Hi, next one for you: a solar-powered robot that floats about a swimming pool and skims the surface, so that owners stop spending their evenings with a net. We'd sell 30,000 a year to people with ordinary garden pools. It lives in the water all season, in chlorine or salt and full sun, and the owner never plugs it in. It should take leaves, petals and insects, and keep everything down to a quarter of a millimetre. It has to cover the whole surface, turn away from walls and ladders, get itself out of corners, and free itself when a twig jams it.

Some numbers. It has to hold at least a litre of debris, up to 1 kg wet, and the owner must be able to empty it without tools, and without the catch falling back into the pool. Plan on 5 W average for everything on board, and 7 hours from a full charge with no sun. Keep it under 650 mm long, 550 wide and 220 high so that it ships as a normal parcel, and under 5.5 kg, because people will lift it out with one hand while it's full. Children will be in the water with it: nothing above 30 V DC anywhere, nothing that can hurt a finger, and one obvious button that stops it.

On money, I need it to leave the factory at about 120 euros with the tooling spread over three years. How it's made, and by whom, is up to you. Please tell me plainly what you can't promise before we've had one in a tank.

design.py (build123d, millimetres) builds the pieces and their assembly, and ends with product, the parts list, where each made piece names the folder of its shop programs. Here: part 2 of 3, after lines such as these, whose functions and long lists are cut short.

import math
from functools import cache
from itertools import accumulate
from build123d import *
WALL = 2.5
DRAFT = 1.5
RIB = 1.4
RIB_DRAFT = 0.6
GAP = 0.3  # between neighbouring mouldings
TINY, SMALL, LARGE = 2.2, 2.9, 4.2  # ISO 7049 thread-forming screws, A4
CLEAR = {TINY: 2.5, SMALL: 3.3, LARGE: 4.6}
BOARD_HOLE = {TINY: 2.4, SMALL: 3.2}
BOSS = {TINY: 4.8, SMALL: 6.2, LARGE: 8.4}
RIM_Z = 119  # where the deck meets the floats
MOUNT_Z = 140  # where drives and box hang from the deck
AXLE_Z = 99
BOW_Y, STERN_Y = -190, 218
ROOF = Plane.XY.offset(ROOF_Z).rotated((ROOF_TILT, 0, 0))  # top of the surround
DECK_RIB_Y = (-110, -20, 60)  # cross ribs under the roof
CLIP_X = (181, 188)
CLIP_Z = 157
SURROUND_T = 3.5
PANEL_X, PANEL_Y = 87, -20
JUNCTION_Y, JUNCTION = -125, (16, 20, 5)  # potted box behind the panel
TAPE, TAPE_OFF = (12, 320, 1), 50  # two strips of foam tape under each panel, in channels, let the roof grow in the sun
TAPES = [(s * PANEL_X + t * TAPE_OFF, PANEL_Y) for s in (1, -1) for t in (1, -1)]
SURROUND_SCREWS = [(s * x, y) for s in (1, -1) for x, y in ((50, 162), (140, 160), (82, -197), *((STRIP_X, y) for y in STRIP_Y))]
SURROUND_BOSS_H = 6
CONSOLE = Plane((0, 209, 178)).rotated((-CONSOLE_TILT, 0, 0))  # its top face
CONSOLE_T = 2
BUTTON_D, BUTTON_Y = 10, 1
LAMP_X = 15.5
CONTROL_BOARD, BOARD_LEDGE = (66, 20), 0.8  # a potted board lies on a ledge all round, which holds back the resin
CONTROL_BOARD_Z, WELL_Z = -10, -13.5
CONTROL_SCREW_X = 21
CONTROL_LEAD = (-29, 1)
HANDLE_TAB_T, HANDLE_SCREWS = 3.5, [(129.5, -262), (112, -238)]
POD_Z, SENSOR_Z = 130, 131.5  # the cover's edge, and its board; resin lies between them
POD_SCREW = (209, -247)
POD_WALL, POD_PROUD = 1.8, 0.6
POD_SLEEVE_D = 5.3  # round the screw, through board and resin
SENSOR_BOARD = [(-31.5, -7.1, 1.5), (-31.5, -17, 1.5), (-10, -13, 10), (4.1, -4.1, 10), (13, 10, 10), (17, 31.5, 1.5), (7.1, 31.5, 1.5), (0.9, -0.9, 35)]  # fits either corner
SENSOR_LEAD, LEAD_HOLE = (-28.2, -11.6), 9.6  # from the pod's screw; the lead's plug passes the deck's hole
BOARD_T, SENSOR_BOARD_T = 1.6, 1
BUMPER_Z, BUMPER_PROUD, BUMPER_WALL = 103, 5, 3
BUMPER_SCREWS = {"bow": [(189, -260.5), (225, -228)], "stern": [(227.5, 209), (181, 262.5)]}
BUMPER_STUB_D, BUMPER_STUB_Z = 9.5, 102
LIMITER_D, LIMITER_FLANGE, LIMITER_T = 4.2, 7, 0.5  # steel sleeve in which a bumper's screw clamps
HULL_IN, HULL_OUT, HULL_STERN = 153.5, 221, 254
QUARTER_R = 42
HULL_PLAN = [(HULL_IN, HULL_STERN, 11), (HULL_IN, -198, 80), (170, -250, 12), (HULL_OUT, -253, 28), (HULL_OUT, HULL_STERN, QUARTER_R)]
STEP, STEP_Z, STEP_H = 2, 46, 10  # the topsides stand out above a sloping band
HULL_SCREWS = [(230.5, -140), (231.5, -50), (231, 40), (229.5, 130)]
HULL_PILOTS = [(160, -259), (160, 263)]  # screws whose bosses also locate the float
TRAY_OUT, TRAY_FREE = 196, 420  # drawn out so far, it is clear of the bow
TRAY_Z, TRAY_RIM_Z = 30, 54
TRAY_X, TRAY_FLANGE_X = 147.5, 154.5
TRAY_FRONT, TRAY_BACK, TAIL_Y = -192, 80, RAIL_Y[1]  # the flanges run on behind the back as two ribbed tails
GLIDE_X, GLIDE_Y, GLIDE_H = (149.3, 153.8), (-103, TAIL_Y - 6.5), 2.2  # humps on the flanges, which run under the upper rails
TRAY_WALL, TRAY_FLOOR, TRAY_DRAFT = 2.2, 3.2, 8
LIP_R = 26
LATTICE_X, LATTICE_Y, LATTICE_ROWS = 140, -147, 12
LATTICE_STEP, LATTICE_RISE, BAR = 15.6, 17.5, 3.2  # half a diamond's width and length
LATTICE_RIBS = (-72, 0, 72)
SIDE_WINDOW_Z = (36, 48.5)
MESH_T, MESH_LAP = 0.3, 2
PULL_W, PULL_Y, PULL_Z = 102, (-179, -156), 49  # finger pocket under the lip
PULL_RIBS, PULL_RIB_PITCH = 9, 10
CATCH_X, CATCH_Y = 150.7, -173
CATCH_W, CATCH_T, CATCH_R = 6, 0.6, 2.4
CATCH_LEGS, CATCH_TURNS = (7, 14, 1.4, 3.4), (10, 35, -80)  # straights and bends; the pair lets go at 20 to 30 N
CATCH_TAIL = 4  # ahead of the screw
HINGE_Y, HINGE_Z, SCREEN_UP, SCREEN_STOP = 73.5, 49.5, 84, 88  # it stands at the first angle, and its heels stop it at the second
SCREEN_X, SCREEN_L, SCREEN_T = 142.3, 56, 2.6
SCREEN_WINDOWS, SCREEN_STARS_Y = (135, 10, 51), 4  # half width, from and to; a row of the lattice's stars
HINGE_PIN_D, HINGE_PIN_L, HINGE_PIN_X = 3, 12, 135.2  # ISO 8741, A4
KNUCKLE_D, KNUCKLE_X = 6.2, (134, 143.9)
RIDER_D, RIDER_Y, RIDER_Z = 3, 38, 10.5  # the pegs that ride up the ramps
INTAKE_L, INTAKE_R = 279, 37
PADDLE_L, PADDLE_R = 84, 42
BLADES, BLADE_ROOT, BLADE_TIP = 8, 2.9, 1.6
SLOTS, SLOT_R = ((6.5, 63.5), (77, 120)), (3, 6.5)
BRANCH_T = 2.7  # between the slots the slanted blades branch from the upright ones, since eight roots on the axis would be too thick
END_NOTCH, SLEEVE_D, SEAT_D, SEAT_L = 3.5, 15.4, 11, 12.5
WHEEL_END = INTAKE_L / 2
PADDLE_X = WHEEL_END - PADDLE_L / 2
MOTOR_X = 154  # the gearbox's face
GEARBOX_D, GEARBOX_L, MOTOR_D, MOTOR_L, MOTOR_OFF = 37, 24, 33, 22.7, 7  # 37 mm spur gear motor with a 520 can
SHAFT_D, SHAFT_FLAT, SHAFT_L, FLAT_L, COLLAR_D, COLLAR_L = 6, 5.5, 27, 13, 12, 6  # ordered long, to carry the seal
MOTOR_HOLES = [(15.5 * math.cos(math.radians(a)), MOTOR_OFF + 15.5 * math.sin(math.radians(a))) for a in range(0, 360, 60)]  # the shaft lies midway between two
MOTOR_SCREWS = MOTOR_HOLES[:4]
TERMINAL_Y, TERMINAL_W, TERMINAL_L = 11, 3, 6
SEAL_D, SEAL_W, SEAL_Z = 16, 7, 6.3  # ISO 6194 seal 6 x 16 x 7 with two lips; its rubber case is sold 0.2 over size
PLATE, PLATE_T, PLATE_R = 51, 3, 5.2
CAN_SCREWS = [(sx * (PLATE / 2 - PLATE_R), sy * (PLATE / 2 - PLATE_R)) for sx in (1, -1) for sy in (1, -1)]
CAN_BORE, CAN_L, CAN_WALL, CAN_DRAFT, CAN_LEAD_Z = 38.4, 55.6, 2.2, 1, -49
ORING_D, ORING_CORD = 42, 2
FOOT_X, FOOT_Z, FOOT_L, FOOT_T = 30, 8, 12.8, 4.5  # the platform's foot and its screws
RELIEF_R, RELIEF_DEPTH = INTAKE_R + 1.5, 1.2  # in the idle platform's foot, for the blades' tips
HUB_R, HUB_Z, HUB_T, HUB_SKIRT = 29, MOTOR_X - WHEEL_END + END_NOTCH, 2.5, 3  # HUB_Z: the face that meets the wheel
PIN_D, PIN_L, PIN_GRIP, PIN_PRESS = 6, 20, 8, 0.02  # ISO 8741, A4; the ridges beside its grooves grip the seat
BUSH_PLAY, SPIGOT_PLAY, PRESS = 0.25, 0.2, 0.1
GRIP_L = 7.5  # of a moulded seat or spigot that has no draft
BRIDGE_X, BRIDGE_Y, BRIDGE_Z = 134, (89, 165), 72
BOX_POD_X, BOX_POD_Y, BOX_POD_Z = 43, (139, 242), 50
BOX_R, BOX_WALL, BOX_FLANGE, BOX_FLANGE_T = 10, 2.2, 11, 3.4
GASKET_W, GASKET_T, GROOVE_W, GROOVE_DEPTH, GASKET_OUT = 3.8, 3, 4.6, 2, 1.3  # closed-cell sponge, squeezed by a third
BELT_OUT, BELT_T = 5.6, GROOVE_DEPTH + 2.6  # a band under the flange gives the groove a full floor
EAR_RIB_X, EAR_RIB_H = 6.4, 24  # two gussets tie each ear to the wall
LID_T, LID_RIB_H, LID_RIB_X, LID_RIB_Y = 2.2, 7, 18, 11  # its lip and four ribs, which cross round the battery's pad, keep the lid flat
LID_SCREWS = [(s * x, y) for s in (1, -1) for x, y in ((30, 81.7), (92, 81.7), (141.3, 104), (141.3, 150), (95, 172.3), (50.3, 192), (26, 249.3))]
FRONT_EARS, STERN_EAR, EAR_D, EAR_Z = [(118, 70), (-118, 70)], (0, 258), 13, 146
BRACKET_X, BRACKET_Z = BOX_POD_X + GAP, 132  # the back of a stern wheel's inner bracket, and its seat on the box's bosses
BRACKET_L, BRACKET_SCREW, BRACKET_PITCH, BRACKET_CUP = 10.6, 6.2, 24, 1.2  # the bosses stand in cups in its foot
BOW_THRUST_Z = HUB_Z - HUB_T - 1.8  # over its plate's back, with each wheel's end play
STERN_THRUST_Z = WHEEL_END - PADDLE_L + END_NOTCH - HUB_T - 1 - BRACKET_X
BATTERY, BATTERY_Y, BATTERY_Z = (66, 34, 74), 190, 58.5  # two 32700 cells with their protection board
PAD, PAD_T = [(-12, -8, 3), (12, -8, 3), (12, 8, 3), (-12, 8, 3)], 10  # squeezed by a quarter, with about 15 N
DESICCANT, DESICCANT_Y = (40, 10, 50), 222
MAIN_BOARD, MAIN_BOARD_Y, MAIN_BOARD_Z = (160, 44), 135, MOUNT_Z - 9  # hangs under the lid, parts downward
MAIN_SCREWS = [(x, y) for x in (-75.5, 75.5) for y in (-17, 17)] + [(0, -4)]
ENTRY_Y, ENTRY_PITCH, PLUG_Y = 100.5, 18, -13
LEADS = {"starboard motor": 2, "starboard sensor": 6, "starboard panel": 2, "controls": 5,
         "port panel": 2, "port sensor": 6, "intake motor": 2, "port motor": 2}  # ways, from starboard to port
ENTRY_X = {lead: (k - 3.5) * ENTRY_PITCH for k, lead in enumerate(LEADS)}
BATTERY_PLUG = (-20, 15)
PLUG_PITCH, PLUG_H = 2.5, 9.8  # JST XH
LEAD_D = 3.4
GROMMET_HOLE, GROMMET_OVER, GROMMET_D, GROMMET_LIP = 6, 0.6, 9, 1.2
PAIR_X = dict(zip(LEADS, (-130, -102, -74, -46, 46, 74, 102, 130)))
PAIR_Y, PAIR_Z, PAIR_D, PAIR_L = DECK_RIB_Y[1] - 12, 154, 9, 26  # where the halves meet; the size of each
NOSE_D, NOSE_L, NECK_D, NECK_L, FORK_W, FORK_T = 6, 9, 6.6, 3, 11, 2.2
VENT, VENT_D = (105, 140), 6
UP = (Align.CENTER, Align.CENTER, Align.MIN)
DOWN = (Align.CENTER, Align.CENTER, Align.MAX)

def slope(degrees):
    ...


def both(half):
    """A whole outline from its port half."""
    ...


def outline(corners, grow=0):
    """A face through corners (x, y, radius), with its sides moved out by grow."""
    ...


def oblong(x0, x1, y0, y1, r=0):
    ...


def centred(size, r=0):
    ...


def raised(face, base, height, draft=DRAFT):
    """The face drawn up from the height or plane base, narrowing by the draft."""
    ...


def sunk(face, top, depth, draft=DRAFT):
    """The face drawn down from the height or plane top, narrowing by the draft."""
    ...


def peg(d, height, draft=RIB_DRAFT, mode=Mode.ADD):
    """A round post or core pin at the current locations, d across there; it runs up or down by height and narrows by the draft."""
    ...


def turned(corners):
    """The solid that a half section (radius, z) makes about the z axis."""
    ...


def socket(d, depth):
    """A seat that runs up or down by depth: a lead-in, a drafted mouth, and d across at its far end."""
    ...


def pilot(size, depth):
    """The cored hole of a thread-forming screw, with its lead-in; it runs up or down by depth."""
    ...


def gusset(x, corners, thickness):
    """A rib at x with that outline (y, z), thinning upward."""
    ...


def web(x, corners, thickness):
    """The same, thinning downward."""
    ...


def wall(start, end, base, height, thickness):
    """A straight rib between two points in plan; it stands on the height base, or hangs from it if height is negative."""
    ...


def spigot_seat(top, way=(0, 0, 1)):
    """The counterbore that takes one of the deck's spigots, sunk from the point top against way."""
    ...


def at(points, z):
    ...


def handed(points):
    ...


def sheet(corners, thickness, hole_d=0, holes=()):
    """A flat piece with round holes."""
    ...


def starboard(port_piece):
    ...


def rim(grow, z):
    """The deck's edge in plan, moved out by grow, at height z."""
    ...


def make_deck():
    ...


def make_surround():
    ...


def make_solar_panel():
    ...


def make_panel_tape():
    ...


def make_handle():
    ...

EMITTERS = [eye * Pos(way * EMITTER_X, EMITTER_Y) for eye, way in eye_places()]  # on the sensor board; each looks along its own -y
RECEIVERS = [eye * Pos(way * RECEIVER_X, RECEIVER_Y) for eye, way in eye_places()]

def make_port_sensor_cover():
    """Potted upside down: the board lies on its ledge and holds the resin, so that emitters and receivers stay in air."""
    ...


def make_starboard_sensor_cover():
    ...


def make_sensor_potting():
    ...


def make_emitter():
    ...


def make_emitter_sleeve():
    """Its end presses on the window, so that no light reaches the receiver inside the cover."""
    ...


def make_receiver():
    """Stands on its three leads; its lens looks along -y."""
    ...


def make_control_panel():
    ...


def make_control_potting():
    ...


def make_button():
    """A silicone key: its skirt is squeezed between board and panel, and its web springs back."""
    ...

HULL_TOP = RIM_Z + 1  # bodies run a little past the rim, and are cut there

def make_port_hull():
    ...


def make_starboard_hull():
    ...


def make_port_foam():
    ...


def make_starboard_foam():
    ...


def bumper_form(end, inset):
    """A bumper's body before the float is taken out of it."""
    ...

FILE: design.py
def float_corner(end, grow, depth):
    """The room that the float takes out of a bumper."""
    quarter = [(140, HULL_STERN + STEP, 0), (140, 0, 0), (HULL_OUT + STEP, 0, 0), (HULL_OUT + STEP, HULL_STERN + STEP, QUARTER_R + STEP)]
    return sunk(outline(HULL_PLAN if end == "bow" else quarter, grow), HULL_TOP, depth)


@cache
def bumper(end):
    with BuildPart() as pocket:  # cored from above, under the float's flange
        add(bumper_form(end, BUMPER_WALL))
        extrude(Face(rim(-1, RIM_Z - WALL)), 15, dir=(0, 0, -1), mode=Mode.INTERSECT)
    with BuildPart() as piece:
        add(bumper_form(end, 0))
        add(pocket.part, mode=Mode.SUBTRACT)
        with Locations(*at(BUMPER_SCREWS[end], BUMPER_STUB_Z)):
            peg(BUMPER_STUB_D, 2, -DRAFT)
        with Locations(*at(BUMPER_SCREWS[end], BUMPER_STUB_Z + 2)):
            peg(BUMPER_STUB_D + 4 * slope(DRAFT), RIM_Z - WALL - BUMPER_STUB_Z - 2, DRAFT)
        add(Solid.make_loft([rim(0.2, RIM_Z - WALL), rim(0.3, RIM_Z + 1)], ruled=True), mode=Mode.SUBTRACT)
        add(float_corner(end, GAP, 25), mode=Mode.SUBTRACT)
        with Locations(*at(BUMPER_SCREWS[end], RIM_Z - WALL)):
            peg(LIMITER_D + 0.2, -16, RIB_DRAFT, Mode.SUBTRACT)
    return piece.part


def make_port_bow_bumper():
    return bumper("bow")


def make_starboard_bow_bumper():
    return starboard(bumper("bow"))


def make_port_stern_bumper():
    return bumper("stern")


def make_starboard_stern_bumper():
    return starboard(bumper("stern"))


def make_limiter():
    with BuildPart() as limiter:
        Cylinder(LIMITER_FLANGE / 2, LIMITER_T, align=UP)
        Cylinder(LIMITER_D / 2, RIM_Z - WALL - BUMPER_STUB_Z, align=UP)
        Hole(BOARD_HOLE[SMALL] / 2)
    return limiter.part


# ---------------------------------------------------------------- Tray


def clipped(cell, normal, limit):
    """What lies of a convex cell on the near side of a line."""
    kept = []
    for a, b in zip(cell, cell[1:] + cell[:1]):
        da, db = a.dot(normal) - limit, b.dot(normal) - limit
        kept += [a] * (da <= 0) + [a + (b - a) * (da / (da - db)) for _ in range(da * db < 0)]
    return kept


def windows(cells, x0, x1, y0, y1, ribs=()):
    """The openings that bars leave of anticlockwise cells, inside a frame and between upright ribs."""
    lanes = zip([x0, *(x + BAR / 2 for x in ribs)], [*(x - BAR / 2 for x in ribs), x1])
    faces = []
    for left, right in lanes:
        for cell in cells:
            hole = cell
            sides = [((b - a).normalized().cross(Vector(0, 0, 1)), a) for a, b in zip(cell, cell[1:] + cell[:1])]
            frame = [(Vector(-1, 0), -left), (Vector(1, 0), right), (Vector(0, -1), -y0), (Vector(0, 1), y1)]
            for normal, limit in [(n, n.dot(a) - BAR / 2) for n, a in sides] + frame:
                hole = clipped(hole, normal, limit)
            if sum(a.cross(b).Z for a, b in zip(hole, hole[1:] + hole[:1])) > 30:
                faces.append(Face(Wire.make_polygon(hole)))
    return faces


def stars(rows):
    """The lattice's six-armed nodes, in steps and rows."""
    return [(s, j) for j in range(rows + 1) for s in range(-12 + 3 * (j % 2), 13, 6)]


def lattice(y0, rows, half, front, back):
    """Windows of the tumbling-block lattice, inside a frame: a diamond and two slanted cells over each star."""
    shapes = (((0, 0), (1, 1), (0, 2), (-1, 1)), ((0, 0), (2, 0), (3, 1), (1, 1)), ((0, 0), (-1, 1), (-3, 1), (-2, 0)))
    cells = [[Vector((s + u) * LATTICE_STEP, y0 + (j + v - 2) * LATTICE_RISE) for u, v in shape] for s, j in stars(rows + 1) for shape in shapes]
    return windows(cells, -half, half, front, back, LATTICE_RIBS)


LATTICE_END = LATTICE_Y + LATTICE_ROWS * LATTICE_RISE
FLOOR_MESH_Z = TRAY_Z + (TRAY_FLOOR - MESH_T) / 2


def tray_side(s):
    """The outer face of a side wall; its x runs along the tray, from the middle of the windows."""
    z = sum(SIDE_WINDOW_Z) / 2
    return Plane((s * (TRAY_X - (TRAY_RIM_Z - z) * slope(TRAY_DRAFT)), (LATTICE_Y + LATTICE_END) / 2, z), (0, s, 0), (s, 0, -slope(TRAY_DRAFT)))


def tray_profile(share):
    """The tray seen from the side, from its outside (share 0) to the room within (share 1)."""
    wall, floor = share * TRAY_WALL, TRAY_Z + share * TRAY_FLOOR
    front, top = TRAY_FRONT + wall, TRAY_RIM_Z + 36
    return Plane.YZ * outline([(front + 1, floor, LIP_R - 1.4 * wall), (TRAY_BACK - 0.4 - 1.1 * wall, floor, 0), (TRAY_BACK + 0.6 - wall, top, 0), (front - 2, top, 0)])


def tray_form(share):
    """The tray's body, from its outside (share 0) to the room within (share 1)."""
    wall, floor = share * TRAY_WALL, TRAY_Z + share * TRAY_FLOOR
    top = TRAY_RIM_Z + 5 * bool(share)
    half = [(TRAY_X - wall + (z - TRAY_RIM_Z) * slope(TRAY_DRAFT), z, r) for z, r in ((floor, 2.6 - 0.8 * wall), (top, 0))]
    with BuildPart() as form:
        extrude(Plane.XZ * outline(both(half)), 250, both=True)
        extrude(tray_profile(share), 200, both=True, mode=Mode.INTERSECT)
        if share < 1:
            add(pull_pocket(TRAY_WALL - wall), mode=Mode.SUBTRACT)
    return form.part


def pull_pocket(inset):
    with BuildPart() as pocket:
        add(raised(outline(oblong(-PULL_W / 2, PULL_W / 2, *PULL_Y), 0.5 - inset), TRAY_Z - 1, PULL_Z - TRAY_Z + 1 - inset))
        fillet(pocket.edges().group_by(Axis.Z)[-1].sort_by(Axis.Y)[-1], 8 - inset)
    return pocket.part


FLOOR_MESH = oblong(-LATTICE_X - 3, LATTICE_X + 3, LATTICE_Y - 3, LATTICE_END + 3, 1)  # wide enough for the lattice in the hot mould
SIDE_MESH = centred((LATTICE_END - LATTICE_Y + 2 * MESH_LAP, SIDE_WINDOW_Z[1] - SIDE_WINDOW_Z[0] + 2 * MESH_LAP), 1)
SCREEN_MESH = oblong(-SCREEN_WINDOWS[0] - MESH_LAP, SCREEN_WINDOWS[0] + MESH_LAP, SCREEN_WINDOWS[1] - MESH_LAP, SCREEN_WINDOWS[2] + MESH_LAP, 1)
# Through these holes in the floor's mesh the melt rivets the lattice's two faces together.
MESH_HOLES = [(s * LATTICE_STEP, LATTICE_Y + j * LATTICE_RISE) for s, j in stars(LATTICE_ROWS) if abs(s) < 9 and 0 < j < LATTICE_ROWS]


def make_floor_mesh():
    return sheet(FLOOR_MESH, MESH_T, BAR, MESH_HOLES)


def make_side_mesh():
    return sheet(SIDE_MESH, MESH_T)


def make_screen_mesh():
    return sheet(SCREEN_MESH, MESH_T)


def screen_gap(grow=0):
    """The tray's back is cut down between the side walls; the screen lies on its edge."""
    sill = HINGE_Z - SCREEN_T / 2
    return sunk(outline(oblong(-KNUCKLE_X[1], KNUCKLE_X[1], HINGE_Y, TRAY_BACK), 0.5 + grow), TRAY_RIM_Z + 1, TRAY_RIM_Z + 1 - sill + grow)


@cache
def make_tray():
    reach, high = (LATTICE_END - LATTICE_Y) / 2, (SIDE_WINDOW_Z[1] - SIDE_WINDOW_Z[0] + BAR) / 2
    zigzag = [[Vector((k + u) * LATTICE_RISE - reach, v * high * (-1) ** k) for u, v in ((-1, -1), (1, -1), (0, 1))[::(-1) ** k]] for k in range(LATTICE_ROWS + 1)]
    with BuildPart() as hollow:
        add(tray_form(1))
        add(pull_pocket(0), mode=Mode.SUBTRACT)
        with GridLocations(PULL_RIB_PITCH, 0, PULL_RIBS, 1):
            add(sunk(outline(oblong(-0.55, 0.55, TRAY_FRONT, PULL_Y[0] + 1)), PULL_Z - 0.5, 18, -RIB_DRAFT), mode=Mode.SUBTRACT)
        lip_rib = [(TRAY_FRONT, TRAY_Z, 0), (PULL_Y[1] + 1, TRAY_Z, 0), (PULL_Y[1] - 2, TRAY_Z + 9, 4), (TRAY_FRONT, TRAY_RIM_Z - 2, 0)]
        add([gusset(x, lip_rib, 1.8) for x in LATTICE_RIBS[::2]], mode=Mode.SUBTRACT)
    rim, tail = TRAY_RIM_Z - TRAY_WALL, TRAY_X - 2.1
    flange = [(TRAY_FLANGE_X, TRAY_FRONT + 7, 1.5), (TRAY_FLANGE_X, TAIL_Y - 3, 1), (TRAY_FLANGE_X - 2, TAIL_Y, 1), (tail, TAIL_Y, 0), (tail, TRAY_BACK - 1, 0)]
    with BuildPart() as tray:
        add(tray_form(0))
        add(sunk(outline(both(flange)), TRAY_RIM_Z, TRAY_WALL, 0))
        with Locations(*at(handed([(CATCH_X - 0.8, CATCH_Y)]), rim)):
            add(sunk(outline(oblong(-3.3, 3.3, -2.5, 2.5, 1.5)), 0, 6.2))
        for s in (1, -1):
            add(web(s * (tail + 1), [(TRAY_BACK - 2.5, rim + 1, 0), (TAIL_Y - 1, rim + 1, 0), (TAIL_Y - 1.2, rim - 1, 0), (TRAY_BACK - 2.2, rim - 10, 0)], 1.9))
            for y, long in zip(GLIDE_Y, (18, 9)):
                hump = [(y - long / 2, TRAY_RIM_Z, 0), (y + long / 2, TRAY_RIM_Z, 0), (y + 0.75, TRAY_RIM_Z + GLIDE_H, 0), (y - 0.75, TRAY_RIM_Z + GLIDE_H, 0)]
                extrude(Plane.YZ.offset(s * GLIDE_X[0]) * outline(hump), GLIDE_X[1] - GLIDE_X[0], dir=(s, 0, 0))
        with Locations(*at(handed([(CATCH_X, CATCH_Y - CATCH_TAIL - 0.9)]), TRAY_RIM_Z)):  # keeps the catch from turning
            Box(CATCH_W, 1.5, 1, align=UP)
        add([hollow.part, screen_gap()], mode=Mode.SUBTRACT)
        with Locations(*(Plane((s * TRAY_X, HINGE_Y, HINGE_Z), z_dir=(s, 0, 0)) for s in (1, -1))):
            Cylinder((HINGE_PIN_D + GAP) / 2, 4, align=DOWN, mode=Mode.SUBTRACT)
        openings = [raised(face, TRAY_Z - 1, TRAY_FLOOR + 2, 0) for face in lattice(LATTICE_Y, LATTICE_ROWS, LATTICE_X, LATTICE_Y + BAR / 2, LATTICE_END - BAR / 2)]
        openings += [Solid.extrude(Pos(s, 0) * (tray_side(s) * face), (-s * (TRAY_WALL + 2), 0, 0)) for s in (1, -1) for face in windows(zigzag, -reach, reach, -high, high)]
        add(openings, mode=Mode.SUBTRACT)
        add(Pos(Z=FLOOR_MESH_Z) * make_floor_mesh(), mode=Mode.SUBTRACT)
        with Locations(*at(handed([(CATCH_X, CATCH_Y)]), TRAY_RIM_Z)):
            add(pilot(TINY, -7), mode=Mode.SUBTRACT)
    return tray.part


@cache
def make_screen():
    """The mesh lies in a rebate in its back, which is underneath here. A bead along the hinge closes the gap to the tray's back."""
    half, (knuckle, end) = SCREEN_T / 2, KNUCKLE_X
    back = TRAY_BACK - 1.2 * TRAY_WALL - HINGE_Y  # the inner face of the tray's back
    heel = Vector(back, -5.5).rotate(Axis.Z, -SCREEN_STOP)
    with BuildPart() as screen:
        add(sunk(outline(oblong(0, SCREEN_X, -1.5, SCREEN_L)), half, SCREEN_T, 0))
        add(wall((-1, 0), (knuckle + 1, 0), 0, 0.7 - back, 1.8))
        with Locations(Plane.YZ.offset(knuckle)):
            Cylinder(KNUCKLE_D / 2, end - knuckle, align=UP)
        add(web(SCREEN_X - 2, [(heel.X - 1, half, 0), (0, half, 0), (0, -half, 0), (heel.X + 1, heel.Y, 0), (heel.X - 0.8, heel.Y + 0.1, 0)], 2.2))
        ear = [(RIDER_Y - 8, 0, 0), (RIDER_Y + 8, 0, 0), (RIDER_Y + 2, RIDER_Z + RIDER_D / 2 + 0.3, 1.5), (RIDER_Y - 2, RIDER_Z + RIDER_D / 2 + 0.3, 1.5)]
        add(gusset(SCREEN_X - 0.2, ear, 4.4).split(Plane.YZ.offset(SCREEN_X), Keep.BOTTOM))
        with Locations(Plane((SCREEN_X - 1, RIDER_Y, RIDER_Z), z_dir=(1, 0, 0))):
            peg(RIDER_D, TRAY_X - SCREEN_X + 1)
        with Locations(Plane.YZ.offset(end)):
            add(socket(HINGE_PIN_D - PIN_PRESS, HINGE_PIN_X - end), mode=Mode.SUBTRACT)
        split(bisect_by=Plane.YZ)
        mirror(about=Plane.YZ)
        add(raised(outline(SCREEN_MESH, GAP), -half, MESH_T, 0), mode=Mode.SUBTRACT)
        add([raised(face, -SCREEN_T, 2 * SCREEN_T, 0) for face in lattice(SCREEN_STARS_Y - LATTICE_RISE, 4, *SCREEN_WINDOWS)], mode=Mode.SUBTRACT)
    return screen.part


def make_catch():
    """A leaf spring along +x from its screw; its hump clicks behind the nose on the float."""
    with BuildPart() as catch:
        with BuildLine(Plane.XZ) as line:
            leg = Line((-CATCH_TAIL, CATCH_T / 2), (CATCH_LEGS[0] - CATCH_TAIL, CATCH_T / 2))
            heading = 0
            for turn, length in zip(CATCH_TURNS, CATCH_LEGS[1:]):
                bend = JernArc(leg @ 1, leg % 1, CATCH_R + CATCH_T / 2, turn)
                heading += turn
                leg = PolarLine(bend @ 1, length, heading)
        with BuildSketch(Plane.YZ.offset(-CATCH_TAIL)):
            with Locations((0, CATCH_T / 2)):
                Rectangle(CATCH_W, CATCH_T)
        sweep(path=line.wire())
        Cylinder(CLEAR[TINY] / 2, 2, mode=Mode.SUBTRACT)
    return catch.part


# ---------------------------------------------------------------- Paddle wheels, about x


def blade(radius, root=BLADE_ROOT, tip=BLADE_TIP):
    """Two opposite blades in section."""
    return outline([(-radius, -tip / 2, 0), (0, -root / 2, 0), (radius, -tip / 2, 0), (radius, tip / 2, 0), (0, root / 2, 0), (-radius, tip / 2, 0)])


def core_ways():
    """The room in which the mould's side cores reach the upright blades: low along the whole wheel, and higher at each slot."""
    runs = [(SLOT_R[0], 0, WHEEL_END), *((SLOT_R[1], x0, x1) for x0, x1 in SLOTS)]
    return [Solid.extrude(Plane.YZ.offset(x0) * blade(20, 2 * r, 2 * r + 1), (x1 - x0, 0, 0)) for r, x0, x1 in runs]


def wheel_end(end, depth):
    """Cuts the room for a hub's dish into the wheel's end, at x = end, and the seat for its spigot."""
    r = SEAT_D / 2
    with Locations(Plane.YZ.offset(end)):
        peg(2 * HUB_R + 2.4, -END_NOTCH, 3, Mode.SUBTRACT)
    with Locations(Plane.YZ.offset(end - END_NOTCH)):
        add(turned([(0, 0), (r + 0.5, 0), (r, -0.5), (r, -GRIP_L), (r - (depth - GRIP_L) * slope(1), -depth), (0, -depth)]), mode=Mode.SUBTRACT)


@cache
def make_intake_wheel():
    floor = WHEEL_END - END_NOTCH - SEAT_L
    with BuildPart() as slanted:
        for turn in (45, 135):
            extrude(Plane.YZ * blade(INTAKE_R).rotate(Axis.Z, turn), WHEEL_END)
        extrude(Plane.YZ * outline(centred([2 * (SLOT_R[0] + BRANCH_T)] * 2)), WHEEL_END)
        for way in core_ways():
            add(way, mode=Mode.SUBTRACT)
    with BuildPart() as wheel:
        for turn in (0, 90):
            extrude(Plane.YZ * blade(INTAKE_R).rotate(Axis.Z, turn), WHEEL_END)
        for x0, x1 in SLOTS:
            for r0, r1 in (SLOT_R, (-SLOT_R[1], -SLOT_R[0])):
                extrude(Plane.XZ * outline(oblong(x0, x1, r0, r1)), BLADE_ROOT, both=True, mode=Mode.SUBTRACT)
        add(slanted.part)
        with Locations(Plane.YZ.offset(floor - 2)):
            Cylinder(SLEEVE_D / 2, SEAT_L + 2, align=UP)
        wheel_end(WHEEL_END, SEAT_L)
        split(bisect_by=Plane.YZ)
        mirror(about=Plane.YZ)
    return wheel.part

@cache
def make_stern_wheel():
    half = PADDLE_L / 2
    with BuildPart() as wheel:
        for turn in range(0, 180, 360 // BLADES):
            sections = (blade(PADDLE_R, 2.6, 2.2), blade(PADDLE_R - 0.45, 1.7, 1.3))
            loft([Plane.YZ.offset(x) * face.rotate(Axis.Z, turn) for x, face in zip((0, half), sections)])
        with Locations(Plane.YZ):
            peg(SLEEVE_D + 1, half - END_NOTCH, 1)
            peg(2 * HUB_R, 0.9, 3)  # a web amidships ties the blades together
        wheel_end(half, half - END_NOTCH - 1)
        mirror(about=Plane.YZ)
    return wheel.part


# ---------------------------------------------------------------- Drives


def hub_body(fit):
    """A dish that keeps hair off the shaft, a spigot that is fit larger than the wheel's seat, and a rim in whose slots the blades stand."""
    back, top, tip = HUB_Z - HUB_T, HUB_Z + 5, HUB_Z + SEAT_L - 1
    r = (SEAT_D + fit) / 2
    with BuildPart() as hub:
        with BuildSketch(Plane.XZ):
            Polygon((0, back), (HUB_R - 2.1, back), (HUB_R - 1.9, back - HUB_SKIRT), (HUB_R - 0.2, back - HUB_SKIRT), (HUB_R, HUB_Z),
                    (HUB_R - 0.1, top), (HUB_R - 1.9, top), (HUB_R - 2, HUB_Z), (r, HUB_Z), (r, HUB_Z + GRIP_L), (r - 0.25, tip - 0.5), (r - 0.7, tip), (0, tip), align=None)
        revolve(axis=Axis.Z)
        with Locations((0, 0, top)), PolarLocations(HUB_R - 1, BLADES):
            add(sunk(outline(oblong(-2, 2, -1.15, 1.15)), 0, top - HUB_Z), mode=Mode.SUBTRACT)
    return hub.part


@cache
def make_drive_hub():
    """The wheel slips onto it. Its shaft's flat and its slots carry the torque, and the wheel keeps it on the shaft."""
    with BuildPart() as hub:
        add(hub_body(-SPIGOT_PLAY))
        with BuildPart(mode=Mode.SUBTRACT):  # for the motor's 6 mm D shaft
            add(Pos(Z=HUB_Z - HUB_T) * socket(SHAFT_D - PRESS / 2, SHAFT_L - HUB_Z + HUB_T))
            with Locations((0, SHAFT_FLAT, SHAFT_L)):
                Box(SHAFT_D, SHAFT_D, GRIP_L, align=DOWN, mode=Mode.SUBTRACT)
    return hub.part


@cache
def make_idle_bush():
    """Lightly pressed into the wheel; its slots key it, and the pin's boss keeps it in."""
    with BuildPart() as bush:
        add(hub_body(PRESS))
        with Locations((0, 0, HUB_Z - HUB_T)):
            add(socket(PIN_D + BUSH_PLAY, PIN_L - PIN_GRIP), mode=Mode.SUBTRACT)
    return bush.part


def platform():
    """The plate of a wheel's support, with the foot by which it hangs from the deck."""
    top, half, wing = MOUNT_Z - AXLE_Z, PLATE / 2, FOOT_X + 6.5
    with BuildPart() as plate:
        add(raised(outline(both([(half, MOTOR_OFF - half, PLATE_R), (half, top - 14, 4), (wing, top - 8, 3), (wing, top, 0)])), 0, PLATE_T, 0))
        add(raised(outline(oblong(-wing, wing, top - FOOT_T, top)), PLATE_T, FOOT_L - PLATE_T, 0.5))
        add([gusset(x, [(top - 10, PLATE_T, 0), (top - 3, PLATE_T, 0), (top - 3, FOOT_L - 1, 0)], 1.8) for x in (-11, 11)])
        with Locations(*(Plane((x, top, FOOT_Z), z_dir=(0, 1, 0)) for x in (-FOOT_X, FOOT_X))):
            Cylinder(CLEAR[LARGE] / 2, 2 * FOOT_T + 1, mode=Mode.SUBTRACT)
        add([spigot_seat((x, top, FOOT_Z), (0, 1, 0)) for x in (-FOOT_X, FOOT_X)], mode=Mode.SUBTRACT)
    return plate.part


CAN_HOLES = [(x, y + MOTOR_OFF) for x, y in CAN_SCREWS]


@cache
def make_motor_platform():
    nose = SEAL_Z + SEAL_W + 0.4
    with BuildPart() as plate:
        add(platform())
        with Locations((0, 0, PLATE_T)):
            peg(SEAL_D + 4.6, nose - PLATE_T)
        peg(COLLAR_D + 0.2, nose, -1, Mode.SUBTRACT)
        with Locations((0, 0, nose)):
            Cylinder((SEAL_D - PRESS) / 2, nose - SEAL_Z, align=DOWN, mode=Mode.SUBTRACT)
            peg(SEAL_D + 0.5, -0.8, 20, Mode.SUBTRACT)
        with BuildSketch():  # the O-ring's groove
            with Locations((0, MOTOR_OFF)):
                Circle(ORING_D / 2 + 1.25 * ORING_CORD)
                Circle(ORING_D / 2 - 0.1, mode=Mode.SUBTRACT)
        extrude(amount=0.78 * ORING_CORD, mode=Mode.SUBTRACT)
        with Locations(*MOTOR_SCREWS, *CAN_HOLES):
            Cylinder(CLEAR[SMALL] / 2, PLATE_T, align=UP, mode=Mode.SUBTRACT)
    return plate.part


def pin_boss(thrust):
    """Adds the boss of an axle pin to a plate, up to its thrust face."""
    with Locations((0, 0, PLATE_T)):
        peg(PIN_D + 5.2, thrust - PLATE_T)
    with Locations((0, 0, thrust)):
        add(socket(PIN_D - PIN_PRESS, -PIN_GRIP), mode=Mode.SUBTRACT)
        peg(PIN_D - 0.5, PLATE_T - thrust, 2, Mode.SUBTRACT)  # cored under the pin's shoulder


def make_idle_platform():
    """Its foot is relieved, so that the blades run clear when the wheel's end play brings the bush against the pin's boss."""
    with BuildPart() as plate:
        add(platform())
        with Locations((0, 0, FOOT_L)):
            peg(2 * RELIEF_R, -RELIEF_DEPTH, 3, Mode.SUBTRACT)
        pin_boss(BOW_THRUST_Z)
    return plate.part


@cache
def make_stern_bracket():
    """Carries a stern wheel's inner pin under the box's flange, whose two bosses stand in the cups of its foot."""
    top, wing, foot = BRACKET_Z - AXLE_Z + BRACKET_CUP, BRACKET_PITCH / 2 + 5, PLATE_T + BRACKET_CUP
    with BuildPart() as bracket:
        add(raised(outline(both([(7.5, -8, 6), (wing, top - 9, 4), (wing, top, 0)])), 0, PLATE_T, 0))
        add(raised(outline(oblong(-wing, wing, top - foot, top)), PLATE_T, BRACKET_L - PLATE_T, 0.5))
        add(raised(outline(oblong(-0.9, 0.9, 0, top - 1)), PLATE_T, BRACKET_L - PLATE_T - 2.6, RIB_DRAFT))
        pin_boss(STERN_THRUST_Z)
        with Locations(*(Plane((s * BRACKET_PITCH / 2, top, BRACKET_SCREW), z_dir=(0, 1, 0)) for s in (1, -1))):
            Cylinder(CLEAR[SMALL] / 2, 2 * foot + 1, mode=Mode.SUBTRACT)
            peg(BOSS[SMALL] + 0.5, -BRACKET_CUP, 8, Mode.SUBTRACT)
    return bracket.part


def can_form(inset):
    with BuildPart() as form:
        peg(CAN_BORE + 2 * (CAN_WALL - inset), inset - CAN_L, CAN_DRAFT)
        fillet(form.edges().group_by(Axis.Z)[0], 2.7 - inset)
    return form.part


@cache
def make_motor_can():
    with BuildPart() as can:
        add(can_form(0))
        add(sunk(outline(oblong(-PLATE / 2, PLATE / 2, -PLATE / 2, PLATE / 2, PLATE_R)), 0, WALL))
        with Locations(*CAN_SCREWS):
            peg(BOSS[SMALL], -9.5)
            add(pilot(SMALL, -7.7), mode=Mode.SUBTRACT)
        add(can_form(CAN_WALL), mode=Mode.SUBTRACT)
        peg(CAN_BORE + 1, -0.6, 45, Mode.SUBTRACT)
        with Locations(Plane((CAN_BORE / 2, 0, CAN_LEAD_Z), z_dir=(1, 0, 0))):
            Cylinder(GROMMET_HOLE / 2, 6, mode=Mode.SUBTRACT)
    return can.part


def make_gear_motor():
    end = -GEARBOX_L - MOTOR_L
    with BuildPart() as motor:
        with Locations((0, MOTOR_OFF)):
            Cylinder(GEARBOX_D / 2, GEARBOX_L, align=DOWN)
            Cylinder(MOTOR_D / 2, -end, align=DOWN)
        fillet(motor.edges().group_by(Axis.Z)[0], 2)
        with Locations((0, MOTOR_OFF, end)):
            Cylinder(5, 2.5, align=DOWN)
            with Locations((0, -TERMINAL_Y), (0, TERMINAL_Y)):
                Box(TERMINAL_W, 0.5, TERMINAL_L, align=DOWN)
        Cylinder(COLLAR_D / 2, COLLAR_L, align=UP)
        Cylinder(SHAFT_D / 2 + 0.03, 2 * COLLAR_L, mode=Mode.SUBTRACT)
        with Locations(*MOTOR_HOLES):
            Cylinder(1.5, 4, align=DOWN, mode=Mode.SUBTRACT)
    return motor.part


def make_motor_shaft():
    with BuildPart() as shaft:
        with Locations((0, 0, SHAFT_L)):
            Cylinder(SHAFT_D / 2, SHAFT_L + COLLAR_L - 0.1, align=DOWN)
        chamfer(shaft.edges().group_by(Axis.Z)[-1], 0.4)
        with Locations((0, SHAFT_FLAT, SHAFT_L)):
            Box(SHAFT_D, SHAFT_D, FLAT_L, align=DOWN, mode=Mode.SUBTRACT)
    return shaft.part


def make_shaft_seal():
    """Its open side, with the stainless garter spring, faces the water at +z. A second lip behind the first keeps the grease between them."""
    r, outer = SHAFT_D / 2, SEAL_D / 2
    with BuildPart() as seal:
        with BuildSketch(Plane.XZ):
            Polygon((r, 0), (outer - 0.4, 0), (outer, 0.7), (outer, SEAL_W), (outer - 1.3, SEAL_W), (outer - 1.3, 2), (r + 2.2, 2), (r + 2.2, 6.6), (r + 1.5, 6.6), (r, 5), (r + 1.4, 2), (r + 1.2, 1.2), (r, 0.4), align=None)
        revolve(axis=Axis.Z)
    return seal.part


def make_o_ring(bore, cord):
    with BuildPart() as o_ring:
        Torus((bore + cord) / 2, cord / 2)
    return o_ring.part


def make_grooved_pin(d, length):
    with BuildPart() as pin:
        Cylinder(d / 2, length, align=UP)
        chamfer(pin.edges().filter_by(GeomType.CIRCLE), d / 10)
        with PolarLocations(d / 2, 3):
            Box(d / 10, d / 10, length / 2, rotation=(0, 0, 45), align=UP, mode=Mode.SUBTRACT)
    return pin.part


def make_grommet():
    """Moulded onto a lead, which it seals and holds in a wall that lies from z = 0 down."""
    with BuildPart() as grommet:
        with Locations((0, 0, GROMMET_LIP / 2), (0, 0, -CAN_WALL - GROMMET_LIP / 2)):
            Cylinder(GROMMET_D / 2, GROMMET_LIP)
        fillet(grommet.edges().filter_by(GeomType.CIRCLE), 0.4)
        Cylinder((GROMMET_HOLE + GROMMET_OVER) / 2, CAN_WALL, align=DOWN)
        Cylinder(LEAD_D / 2, 10, mode=Mode.SUBTRACT)
    return grommet.part


def make_screw(d, length, pointed=True):
    """A pan head with a cross recess; the shank points to -z."""
    head, high = 0.95 * d, 0.83 * d
    tip = [(0.1 * d, -length), (d / 2, 0.8 * d - length)] if pointed else [(0.38 * d, -length), (d / 2, 0.12 * d - length)]
    with BuildPart() as screw:
        with BuildSketch(Plane.XZ):
            Polygon((0, -length), *tip, (d / 2, 0), (head, 0), (head, 0.55 * high), (0.65 * head, high), (0, high), align=None)
        revolve(axis=Axis.Z)
        with Locations((0, 0, high)):
            for turn in (0, 90):
                Box(d, 0.22 * d, 0.55 * high, rotation=(0, 0, turn), align=DOWN, mode=Mode.SUBTRACT)
    return screw.part


# ---------------------------------------------------------------- Electronics box

BOX_PLAN = both([(BRIDGE_X, BRIDGE_Y[0], BOX_R), (BRIDGE_X, BRIDGE_Y[1], BOX_R), (BOX_POD_X, BRIDGE_Y[1], 13), (BOX_POD_X, BOX_POD_Y[1], BOX_R)])
BOX_SEATS = at(FRONT_EARS, EAR_Z) + at([STERN_EAR], MOUNT_Z)


def drive_frame(s, y):
    """A drive in the float on side s; its z runs inboard along the shaft, its y up."""
    return Location(Plane((s * MOTOR_X, y, AXLE_Z), (0, -s, 0), (-s, 0, 0)))


def pod_frame(s, x):
    """The same for a stern wheel's inner end, x from amidships; its z runs outboard."""
    return Location(Plane((s * x, STERN_Y, AXLE_Z), (0, s, 0), (s, 0, 0)))


BRACKET_SCREWS = handed([(BRACKET_X + BRACKET_SCREW, STERN_Y + s * BRACKET_PITCH / 2) for s in (1, -1)])


def box_form(inset):
    with BuildPart() as form:
        for x, ys, z in ((BRIDGE_X, BRIDGE_Y, BRIDGE_Z), (BOX_POD_X, BOX_POD_Y, BOX_POD_Z)):
            tub = sunk(outline(oblong(-x, x, *ys, BOX_R), -inset), MOUNT_Z, MOUNT_Z - z - inset)
            add(tub.fillet(5 - inset, tub.edges().group_by(Axis.Z)[0]))
    return form.part


def gasket_ring(width):
    return outline(BOX_PLAN, GASKET_OUT + width / 2) - outline(BOX_PLAN, GASKET_OUT - width / 2)


@cache
def make_electronics_box():
    floor, cradle = BOX_POD_Z + BOX_WALL, 30
    with BuildPart() as hollow:  # with the battery's cradle
        add(box_form(BOX_WALL))
        ribs = [(oblong(-50, 50, y - 0.9, y + 0.9), cradle) for y in (BATTERY_Y + s * (BATTERY[1] / 2 + 1) for s in (1, -1))]
        ribs += [(oblong(*sorted((s * (BATTERY[0] / 2 + 0.1), s * 50)), BATTERY_Y - 0.9, BATTERY_Y + 0.9), cradle) for s in (1, -1)]
        ribs += [(oblong(x - 0.8, x + 0.8, BATTERY_Y - BATTERY[1] / 2 - 1, BATTERY_Y + BATTERY[1] / 2 + 1), BATTERY_Z - floor) for x in (-18, 18)]
        add([raised(outline(rib), floor, high, RIB_DRAFT) for rib, high in ribs], mode=Mode.SUBTRACT)
    with BuildPart() as box:
        add(box_form(0))
        add(sunk(outline(BOX_PLAN, BOX_FLANGE), MOUNT_Z, BOX_FLANGE_T))
        add(sunk(outline(BOX_PLAN, BELT_OUT), MOUNT_Z, BELT_T))
        for x, y in (*FRONT_EARS, STERN_EAR):
            out = math.copysign(1, y - BATTERY_Y)
            ear = [(x - 13, y - 12 * out, 0), (x + 13, y - 12 * out, 0), (x + 6, y + 7 * out, 5), (x - 6, y + 7 * out, 5)]
            add(sunk(outline(ear), MOUNT_Z, BOX_FLANGE_T))
            root = BOX_POD_Y[1] - 2 if out > 0 else BRIDGE_Y[0] + 2
            rib = [(root, MOUNT_Z - 1, 0), (y + 3 * out, MOUNT_Z - 1, 0), (y + 2.8 * out, MOUNT_Z - BELT_T, 0), (root, MOUNT_Z - BELT_T - EAR_RIB_H, 0)]
            add([web(x + s * EAR_RIB_X, rib, 1.8) for s in (1, -1)])
        with Locations(*at(LID_SCREWS, MOUNT_Z)):
            peg(BOSS[SMALL], -10)
            add(pilot(SMALL, -8.3), mode=Mode.SUBTRACT)
        with Locations(*at(BRACKET_SCREWS, MOUNT_Z - BOX_FLANGE_T)):
            peg(BOSS[SMALL], BRACKET_Z - MOUNT_Z + BOX_FLANGE_T)
        with Locations(*at(BRACKET_SCREWS, BRACKET_Z)):
            add(pilot(SMALL, 7.1), mode=Mode.SUBTRACT)
        with Locations(*at(FRONT_EARS, MOUNT_Z)):
            peg(EAR_D, EAR_Z - MOUNT_Z)
        with Locations(*at(FRONT_EARS, MOUNT_Z - BOX_FLANGE_T)):
            peg(EAR_D - 4, EAR_Z - MOUNT_Z, 1, Mode.SUBTRACT)
        add(hollow.part, mode=Mode.SUBTRACT)
        extrude(Pos(Z=MOUNT_Z) * gasket_ring(GROOVE_W), GROOVE_DEPTH, dir=(0, 0, -1), mode=Mode.SUBTRACT)
        with Locations(*BOX_SEATS):
            peg(CLEAR[LARGE], -BOX_FLANGE_T, -1, Mode.SUBTRACT)
        add([spigot_seat(seat) for seat in BOX_SEATS], mode=Mode.SUBTRACT)
    return box.part


def make_box_gasket():
    with BuildPart() as gasket:
        extrude(gasket_ring(GASKET_W), GASKET_T, dir=(0, 0, 1))
    return gasket.part


MAIN_BOARD_AT = Pos(0, MAIN_BOARD_Y, MAIN_BOARD_Z) * Rot(0, 180, 0)
MAIN_BOSSES = [(-x, MAIN_BOARD_Y + y) for x, y in MAIN_SCREWS]


@cache
def make_box_lid():
    with BuildPart() as lid:
        add(raised(outline(BOX_PLAN, BOX_FLANGE), MOUNT_Z, LID_T))
        inside = [(x, y, r if r == BOX_R else 0) for x, y, r in BOX_PLAN]
        add(sunk(outline(inside, -BOX_WALL - GAP), MOUNT_Z, LID_RIB_H, 2))  # a lip pilots it in the box
        add(raised(outline(inside, -BOX_WALL - GAP - RIB), MOUNT_Z - LID_RIB_H, LID_RIB_H, RIB_DRAFT), mode=Mode.SUBTRACT)
        edge = BOX_WALL + GAP + 0.8
        ribs = [((s * LID_RIB_X, BRIDGE_Y[0] + edge), (s * LID_RIB_X, BOX_POD_Y[1] - edge)) for s in (1, -1)]
        ribs += [((edge - BOX_POD_X, BATTERY_Y + s * LID_RIB_Y), (BOX_POD_X - edge, BATTERY_Y + s * LID_RIB_Y)) for s in (1, -1)]
        add([wall(a, b, MOUNT_Z, -LID_RIB_H, RIB + 0.2) for a, b in ribs])
        with Locations(*at(MAIN_BOSSES, MAIN_BOARD_Z)):
            peg(BOSS[SMALL], MOUNT_Z - MAIN_BOARD_Z, -RIB_DRAFT)
            add(pilot(SMALL, MOUNT_Z - MAIN_BOARD_Z), mode=Mode.SUBTRACT)
        for d, points in ((CLEAR[SMALL], LID_SCREWS), (GROMMET_HOLE, [(x, ENTRY_Y) for x in ENTRY_X.values()]), (VENT_D, [VENT])):
            with Locations(*at(points, MOUNT_Z)):
                Cylinder(d / 2, LID_T, align=UP, mode=Mode.SUBTRACT)
    return lid.part


def pair_half():
    """The body and strain relief that are moulded onto a lead, which leaves along +z."""
    r, body, lead = PAIR_D / 2, PAIR_L - 9, LEAD_D / 2
    return turned([(lead, 0), (r - 0.4, 0), (r, 0.4), (r, body), (r - 1.3, body + 0.8), (lead + 0.6, PAIR_L), (lead, PAIR_L)])


def make_socket():
    """The half on the box's tail, with a neck for the deck's fork and a key in its bore."""
    with BuildPart() as half:
        add(pair_half())
        with BuildSketch(Plane.XY.offset(DECK_RIB_Y[1] - PAIR_Y)):
            Circle(PAIR_D)
            Circle(NECK_D / 2, mode=Mode.SUBTRACT)
        extrude(amount=NECK_L / 2, both=True, mode=Mode.SUBTRACT)
        Cylinder(NOSE_D / 2, NOSE_L + 0.2, align=UP, mode=Mode.SUBTRACT)
        with Locations((0, NOSE_D / 2, 0.5)):
            Box(1, 1.2, NOSE_L, align=UP)
    return half.part


def make_plug():
    with BuildPart() as half:
        add(pair_half())
        Cylinder(NOSE_D / 2, NOSE_L, align=DOWN)
        chamfer(half.edges().group_by(Axis.Z)[0], 0.4)
        Cylinder(LEAD_D / 2, NOSE_L, align=DOWN, mode=Mode.SUBTRACT)
        with Locations((0, NOSE_D / 2)):
            Box(1.2, 1.4, NOSE_L, align=DOWN, mode=Mode.SUBTRACT)
    return half.part


def make_vent():
    with BuildPart() as vent:
        Cylinder(6, 4, align=UP)
        fillet(vent.edges().group_by(Axis.Z)[-1], 1.5)
        Cylinder(VENT_D / 2, LID_T, align=DOWN)
        with Locations((0, 0, -LID_T)):
            peg(VENT_D + 0.8, -2.5, 20)
    return vent.part


def make_battery():
    with BuildPart() as battery:
        with BuildSketch():
            RectangleRounded(*BATTERY[:2], 12)
        extrude(amount=BATTERY[2])
        fillet(battery.edges().filter_by(Plane.XY), 1.5)
    return battery.part


def make_battery_pad():
    return sheet(PAD, PAD_T)


def make_desiccant():
    with BuildPart() as sachet:
        Box(*DESICCANT, align=UP)
        fillet(sachet.edges(), 3)
    return sachet.part


def make_main_board():
    return sheet(centred(MAIN_BOARD, 2), BOARD_T, BOARD_HOLE[SMALL], MAIN_SCREWS)


def make_control_board():
    return sheet(centred(CONTROL_BOARD, 2), BOARD_T, BOARD_HOLE[TINY], handed([(CONTROL_SCREW_X, 0)]))


def make_sensor_board():
    return sheet(SENSOR_BOARD, SENSOR_BOARD_T, POD_SLEEVE_D + 0.2, [(0, 0)])


def make_lamp():
    with BuildPart() as lamp:  # 3 mm LED on its spacer
        Cylinder(1.9, -CONSOLE_T - CONTROL_BOARD_Z - BOARD_T - 0.3, align=UP)
        Cylinder(1.5, -CONTROL_BOARD_Z - BOARD_T, align=UP)
        fillet(lamp.edges().group_by(Axis.Z)[-1], 0.8)
    return lamp.part


def make_connector(ways):
    """A JST XH header with its keyed plug in it. Only the header is soldered, and the plug pulls out"""
    long = PLUG_PITCH * (ways - 1)
    with BuildPart() as connector:
        Box(long + 4.9, 5.7, 7, align=UP)
        Box(long + 3.2, 4.1, PLUG_H, align=UP)
        with Locations(*((s * long / 2, -2.85, 3) for s in (1, -1))):  # slots for the plug's keys
            Box(1.2, 1.2, 4, align=UP, mode=Mode.SUBTRACT)
    return connector.part


# ---------------------------------------------------------------- Assembly

SIDES = (1, -1)  # port, starboard
FROM_BELOW = Rot(180, 0, 0)
BOW_DRIVE, BOW_IDLE, PORT_DRIVE, STARBOARD_DRIVE = drive_frame(1, BOW_Y), drive_frame(-1, BOW_Y), drive_frame(1, STERN_Y), drive_frame(-1, STERN_Y)
DRIVES = [BOW_DRIVE, PORT_DRIVE, STARBOARD_DRIVE]
BRACKETS = [pod_frame(s, BRACKET_X) for s in SIDES]
THRUST_FACES = [BOW_IDLE * Pos(Z=BOW_THRUST_Z), *(place * Pos(Z=STERN_THRUST_Z) for place in BRACKETS)]
IDLE_ENDS = [BOW_IDLE, *(pod_frame(s, 2 * PADDLE_X - MOTOR_X) for s in SIDES)]
CANS = [drive * Pos(0, MOTOR_OFF) * Rot(0, 0, turn) for drive, turn in zip(DRIVES, (180, 0, 180))]  # each lead leaves toward amidships
TRAY_AT = Pos(0, -TRAY_OUT)
CATCHES = [TRAY_AT * Pos(s * CATCH_X, CATCH_Y, TRAY_RIM_Z) * Rot(0, 0, 90) for s in SIDES]
SCREEN_AT = TRAY_AT * Pos(0, HINGE_Y, HINGE_Z)
PANELS = [Location(ROOF) * Pos(s * PANEL_X, PANEL_Y, -SURROUND_T) for s in SIDES]
SENSORS = [Pos(s * POD_SCREW[0], POD_SCREW[1], SENSOR_Z) * Rot(0, 0, turn) for s, turn in zip(SIDES, (0, -90))]
CONTROL_BOARD_AT = Location(CONSOLE) * Pos(0, BUTTON_Y, CONTROL_BOARD_Z)
HEADERS = {lead: MAIN_BOARD_AT * Pos(-x, PLUG_Y, BOARD_T) for lead, x in ENTRY_X.items()}
BATTERY_PLUG_AT = MAIN_BOARD_AT * Pos(*BATTERY_PLUG, BOARD_T)
ENTRIES = {lead: Pos(x, ENTRY_Y, MOUNT_Z + LID_T) for lead, x in ENTRY_X.items()}
SOCKETS = {lead: Location(Plane((x, PAIR_Y, PAIR_Z), (-1, 0, 0), (0, 1, 0))) for lead, x in PAIR_X.items()}
PLUGS = {lead: place * Rot(0, 180, 0) for lead, place in SOCKETS.items()}
# Each kind of lead has an insert of its own, so that no plug enters another kind's socket.
KINDS = {kind: [lead for lead in LEADS if lead.endswith(end)] for kind, end in (("Power", "motor"), ("Panel", "panel"), ("Sensor", "sensor"), ("Signal", "controls"))}
POLES = {"Power": 2, "Panel": 3, "Sensor": 6, "Signal": 5}
ON_SENSORS = [place * Pos(Z=SENSOR_BOARD_T) for place in SENSORS]
BUMPER_SEATS = [Pos(x, y, BUMPER_STUB_Z) for x, y in handed(BUMPER_SCREWS["bow"] + BUMPER_SCREWS["stern"])]


def point(place, x=0, y=0, z=0):
    return (place * Pos(x, y, z)).position


def cable(corners, d=LEAD_D, finish="black rubber"):
    """A lead along straight runs, with a bend of a little over three diameters at each corner."""
    corners = [Vector(c) for c in corners]
    ways = [(b - a).normalized() for a, b in zip(corners, corners[1:])]
    stops = [(corners[0], ways[0])]
    for corner, before, after in zip(corners[1:], ways, ways[1:]):
        cut = 3.1 * d * slope(before.get_angle(after) / 2)
        stops += [(corner - before * cut, before), (corner + after * cut, after)]
    stops.append((corners[-1], ways[-1]))
    return {"d": d, "finish": finish, "through": [["frame", [round(v, 2) for v in p], [round(v, 3) for v in way]] for p, way in stops]}


def into_plug(lead, run):
    """The last corners of a lead: a straight run aft through its plug, to the contacts in the nose."""
    return [point(PLUGS[lead], z=z) for z in (PAIR_L + run, -NOSE_L)]


def tail(lead):
    """From a socket's contacts aft to its grommet in the lid, and inside the box down and round into its header on the main board."""
    end, entry, plug = point(SOCKETS[lead], z=NOSE_L), point(ENTRIES[lead]), point(HEADERS[lead], z=PLUG_H)
    over = [(end.X, PAIR_Y + PAIR_L + 14, PAIR_Z), (entry.X, entry.Y - 20, PAIR_Z), (entry.X, entry.Y, PAIR_Z)]
    return cable([end, *over, (entry.X, entry.Y, plug.Z - 14), (plug.X, plug.Y, plug.Z - 14), plug])


def core(can, s, finish):
    """One of a motor's two cores. It lies in the can's end as a coil of 1 1/4 turns, so that it is soldered to its tag before the can goes on."""
    r, z = 14, CAN_LEAD_Z - 0.5 + 0.7 * s
    stops = [((CAN_BORE / 2 - 2, s * 0.2, CAN_LEAD_Z + 0.6 * s), (-1, 0, 0))]
    for angle in (15, *range(60, 391, 55)):
        x, y = math.cos(math.radians(angle)), math.sin(math.radians(angle))
        stops.append(((r * x, s * r * y, z + 1.4 * s * (angle > 200)), (-y, s * x, 0)))
    stops.append(((TERMINAL_W / 2, s * TERMINAL_Y, z + 1.4 * s), (-1, 0, 0)))
    through = [["frame", [round(v, 2) for v in point(can, *p)], [round(v, 3) for v in point(can, *way) - can.position]] for p, way in stops]
    return {"d": 1.2, "finish": finish, "through": through}


def harness():
    inner, outer = CLIP_X
    leads = [core(can, s, finish) for can in CANS for s, finish in zip(SIDES, ("red rubber", "black rubber"))]
    starts = [point(can, CAN_BORE / 2 - 2, 0, CAN_LEAD_Z) for can in CANS]
    bow, end = starts[0], into_plug("intake motor", 24)
    leads += [cable([bow, (bow.X, -151, bow.Z), (outer, -143, CLIP_Z), (outer, end[0].Y, CLIP_Z), *end])]
    for s, side, start, panel, sensor in zip(SIDES, ("port", "starboard"), starts[1:], PANELS, SENSORS):
        end = into_plug(f"{side} motor", 13)
        leads.append(cable([start, (start.X, 176, start.Z), (s * inner, 150, CLIP_Z), (s * inner, end[0].Y, CLIP_Z), *end]))
        junction, end = point(panel, 0, JUNCTION_Y, -JUNCTION[2]), into_plug(f"{side} panel", 30)
        leads.append(cable([junction, (junction.X, junction.Y, junction.Z - 12), (end[0].X, DECK_RIB_Y[0], junction.Z - 12), *end]))
        pad, end = point(sensor, *SENSOR_LEAD), into_plug(f"{side} sensor", 35)
        under = [(x, y, RIM_Z + LEAD_D / 2 + 0.1) for x, y in ((pad.X, pad.Y), (inner, -232) if s > 0 else (-200, -214))]
        leads.append(cable([pad, *under, (s * inner, -204, 142), (s * inner, -150, CLIP_Z), (s * inner, end[0].Y, CLIP_Z), *end], finish="grey rubber"))
    pad, end = point(CONTROL_BOARD_AT, *CONTROL_LEAD), into_plug("controls", 13)
    lane, z = end[0].X + 22, PAIR_Z + LEAD_D + 0.8
    leads.append(cable([pad, (pad.X, pad.Y, z - 2), (lane, ENTRY_Y + 30, z), (lane, end[0].Y, z), *end], finish="grey rubber"))
    leads += map(tail, LEADS)
    for k, colour in enumerate(("red", "black", "white")):  # the pack's plus, minus and thermistor; their loop lets the lid lie beside the box
        plug, z = point(BATTERY_PLUG_AT, (k - 1) * PLUG_PITCH, z=PLUG_H), 96 - 2.5 * k
        loop = [(-10, BATTERY_Y - BATTERY[1] / 2), (-10, plug.Y - 16), (100, plug.Y - 16), (100, plug.Y), (plug.X, plug.Y)]
        leads.append(cable([*at(loop, z), plug], 1.9, f"{colour} rubber"))
    return leads


def copies(name, *numbers):
    return [f"{name}-{k}" for k in numbers]


def first(name, count):
    return copies(name, *range(1, count + 1))


def per_lead(part):
    return [name for kind, leads in KINDS.items() for name in first(f"{kind} {part}", len(leads))]


def put(names, way=None, travel=None):
    return {"put": [names] if isinstance(names, str) else names, **({"from": list(way), "travel": travel} if way else {})}


def drive_group(k, s):
    """A sealed drive, built aside; s is the side on which its motor lies."""
    out, back = (s, 0, 0), (-s, 0, 0)
    return [{"group": f"can {k}", "steps": [put(f"Motor can-{k}"), put(f"Motor grommet-{k}", (0, 1 if k == 1 else -1, 0), 10)]},
            {"group": f"drive {k}", "steps": [
                put(f"Motor platform-{k}"), put(f"Shaft seal-{k}", back, 15), put([f"Gear motor-{k}", f"Motor shaft-{k}"], out, 35),
                put(copies("Motor screw", *range(4 * k - 3, 4 * k + 1)), back, 15), put(f"O-ring-{k}", out, 70), put(f"@can {k}", out, 70),
                put(copies("Can screw", *range(4 * k - 3, 4 * k + 1)), back, 15), put(f"Drive hub-{k}", back, 25)]}]


def pod_group(k, side):
    """A sensor board with its two eyes, potted in its cover."""
    eyes = (2 * k - 1, 2 * k)
    sleeves = [put(f"Emitter sleeve-{n}", point(place, y=-1) - place.position, 8) for n, place in zip(eyes, (SENSORS[k - 1] * emitter for emitter in EMITTERS))]
    return [{"group": f"eyes {k}", "steps": [put(f"Sensor board-{k}"), put(copies("Emitter", *eyes) + copies("Receiver", *eyes), (0, 0, 1), 10), *sleeves]},
            {"group": f"pod {k}", "steps": [put(f"{side} sensor cover-1"), put(f"@eyes {k}", (0, 0, -1), 20), {"put": [f"{side} potting-1"], "in_place": "poured"}]},
            put(f"@pod {k}", (0, 0, 1), 30)]


def thread(male, d, pitch, start, end, x=0, y=0):
    return {"male": male, "d": d, "pitch": pitch, "from": [x, y, start], "to": [x, y, end]}


def made(name, material, finish, **more):
    return {name: {"folder": name.lower().replace(" ", "_"), "material": material, "finish": finish, **more}}


def bought(name, what, finish="stainless steel", **more):
    return {name: {"bought": what, "finish": finish, **more}}


if __name__ == "__main__":
    short_screw, long_screw, mount_screw, tiny_screw = make_screw(SMALL, 9.5), make_screw(SMALL, 25), make_screw(LARGE, 13), make_screw(TINY, 6.5)
    sensor_screw, limiter, socket_half, plug_half, tape, potting = make_screw(SMALL, 13), make_limiter(), make_socket(), make_plug(), make_panel_tape(), make_sensor_potting()
    motor_screw, solar_panel, sensor_board, lamp, grommet = make_screw(3, 6, False), make_solar_panel(), make_sensor_board(), make_lamp(), make_grommet()
    gear_motor, motor_shaft, shaft_seal, o_ring, axle_pin = make_gear_motor(), make_motor_shaft(), make_shaft_seal(), make_o_ring(ORING_D, ORING_CORD), make_grooved_pin(PIN_D, PIN_L)
    side_mesh, catch, two_way, six_way, hinge_pin = make_side_mesh(), make_catch(), make_connector(2), make_connector(6), make_grooved_pin(HINGE_PIN_D, HINGE_PIN_L)
    emitter, sleeve, receiver = make_emitter(), make_emitter_sleeve(), make_receiver()
    assembly = Compound(children=[
        Location() * make_deck(),  # Deck-1
        Location(ROOF) * make_surround(),  # Surround-1
        *[place * solar_panel for place in PANELS],  # Solar panel

        *[Location(ROOF) * Pos(x, y, -SURROUND_T - TAPE[2]) * tape for x, y in TAPES],  # Panel tape
        *[Location(ROOF) * Pos(x, y, -SURROUND_T - SURROUND_BOSS_H - 0.8 * WALL) * FROM_BELOW * short_screw for x, y in SURROUND_SCREWS],  # Surround screw
        Location() * make_handle(),  # Handle-1
        *[Pos(x, y, RIM_Z - HANDLE_TAB_T) * FROM_BELOW * mount_screw for x, y in handed(HANDLE_SCREWS)],  # Handle screw
        *[place * sensor_board for place in SENSORS],  # Sensor board
        *[board * place * emitter for board in ON_SENSORS for place in EMITTERS],  # Emitter
        *[board * place * sleeve for board in ON_SENSORS for place in EMITTERS],  # Emitter sleeve
        *[board * place * receiver for board in ON_SENSORS for place in RECEIVERS],  # Receiver
        Location() * make_port_sensor_cover(),  # Port sensor cover-1
        Location() * make_starboard_sensor_cover(),  # Starboard sensor cover-1
        SENSORS[0] * potting,  # Port potting-1
        SENSORS[1] * potting,  # Starboard potting-1
        *[place * Pos(Z=SENSOR_BOARD_T + POD_WALL) * sensor_screw for place in SENSORS],  # Sensor screw
        Location(CONSOLE) * make_control_panel(),  # Control panel-1
        Location(CONSOLE) * Pos(0, BUTTON_Y) * make_button(),  # Button-1
        CONTROL_BOARD_AT * make_control_board(),  # Control board-1
        CONTROL_BOARD_AT * Pos(LAMP_X, 0, BOARD_T) * lamp,  # Charge LED-1
        CONTROL_BOARD_AT * Pos(-LAMP_X, 0, BOARD_T) * lamp,  # Power LED-1
        *[CONTROL_BOARD_AT * Pos(s * CONTROL_SCREW_X, 0) * FROM_BELOW * tiny_screw for s in SIDES],  # Control screw
        Location(CONSOLE) * make_control_potting(),  # Control potting-1
        Location() * make_port_hull(),  # Port hull-1
        Location() * make_starboard_hull(),  # Starboard hull-1
        Location() * make_port_foam(),  # Port foam-1
        Location() * make_starboard_foam(),  # Starboard foam-1
        *[Pos(x, y, RIM_Z - WALL) * FROM_BELOW * short_screw for x, y in handed(HULL_SCREWS + HULL_PILOTS)],  # Hull screw
        Location() * make_port_bow_bumper(),  # Port bow bumper-1
        Location() * make_starboard_bow_bumper(),  # Starboard bow bumper-1
        Location() * make_port_stern_bumper(),  # Port stern bumper-1
        Location() * make_starboard_stern_bumper(),  # Starboard stern bumper-1
        *[place * limiter for place in BUMPER_SEATS],  # Limiter
        *[place * FROM_BELOW * long_screw for place in BUMPER_SEATS],  # Bumper screw
        *[place * make_motor_platform() for place in DRIVES],  # Motor platform
        *[place * gear_motor for place in DRIVES],  # Gear motor
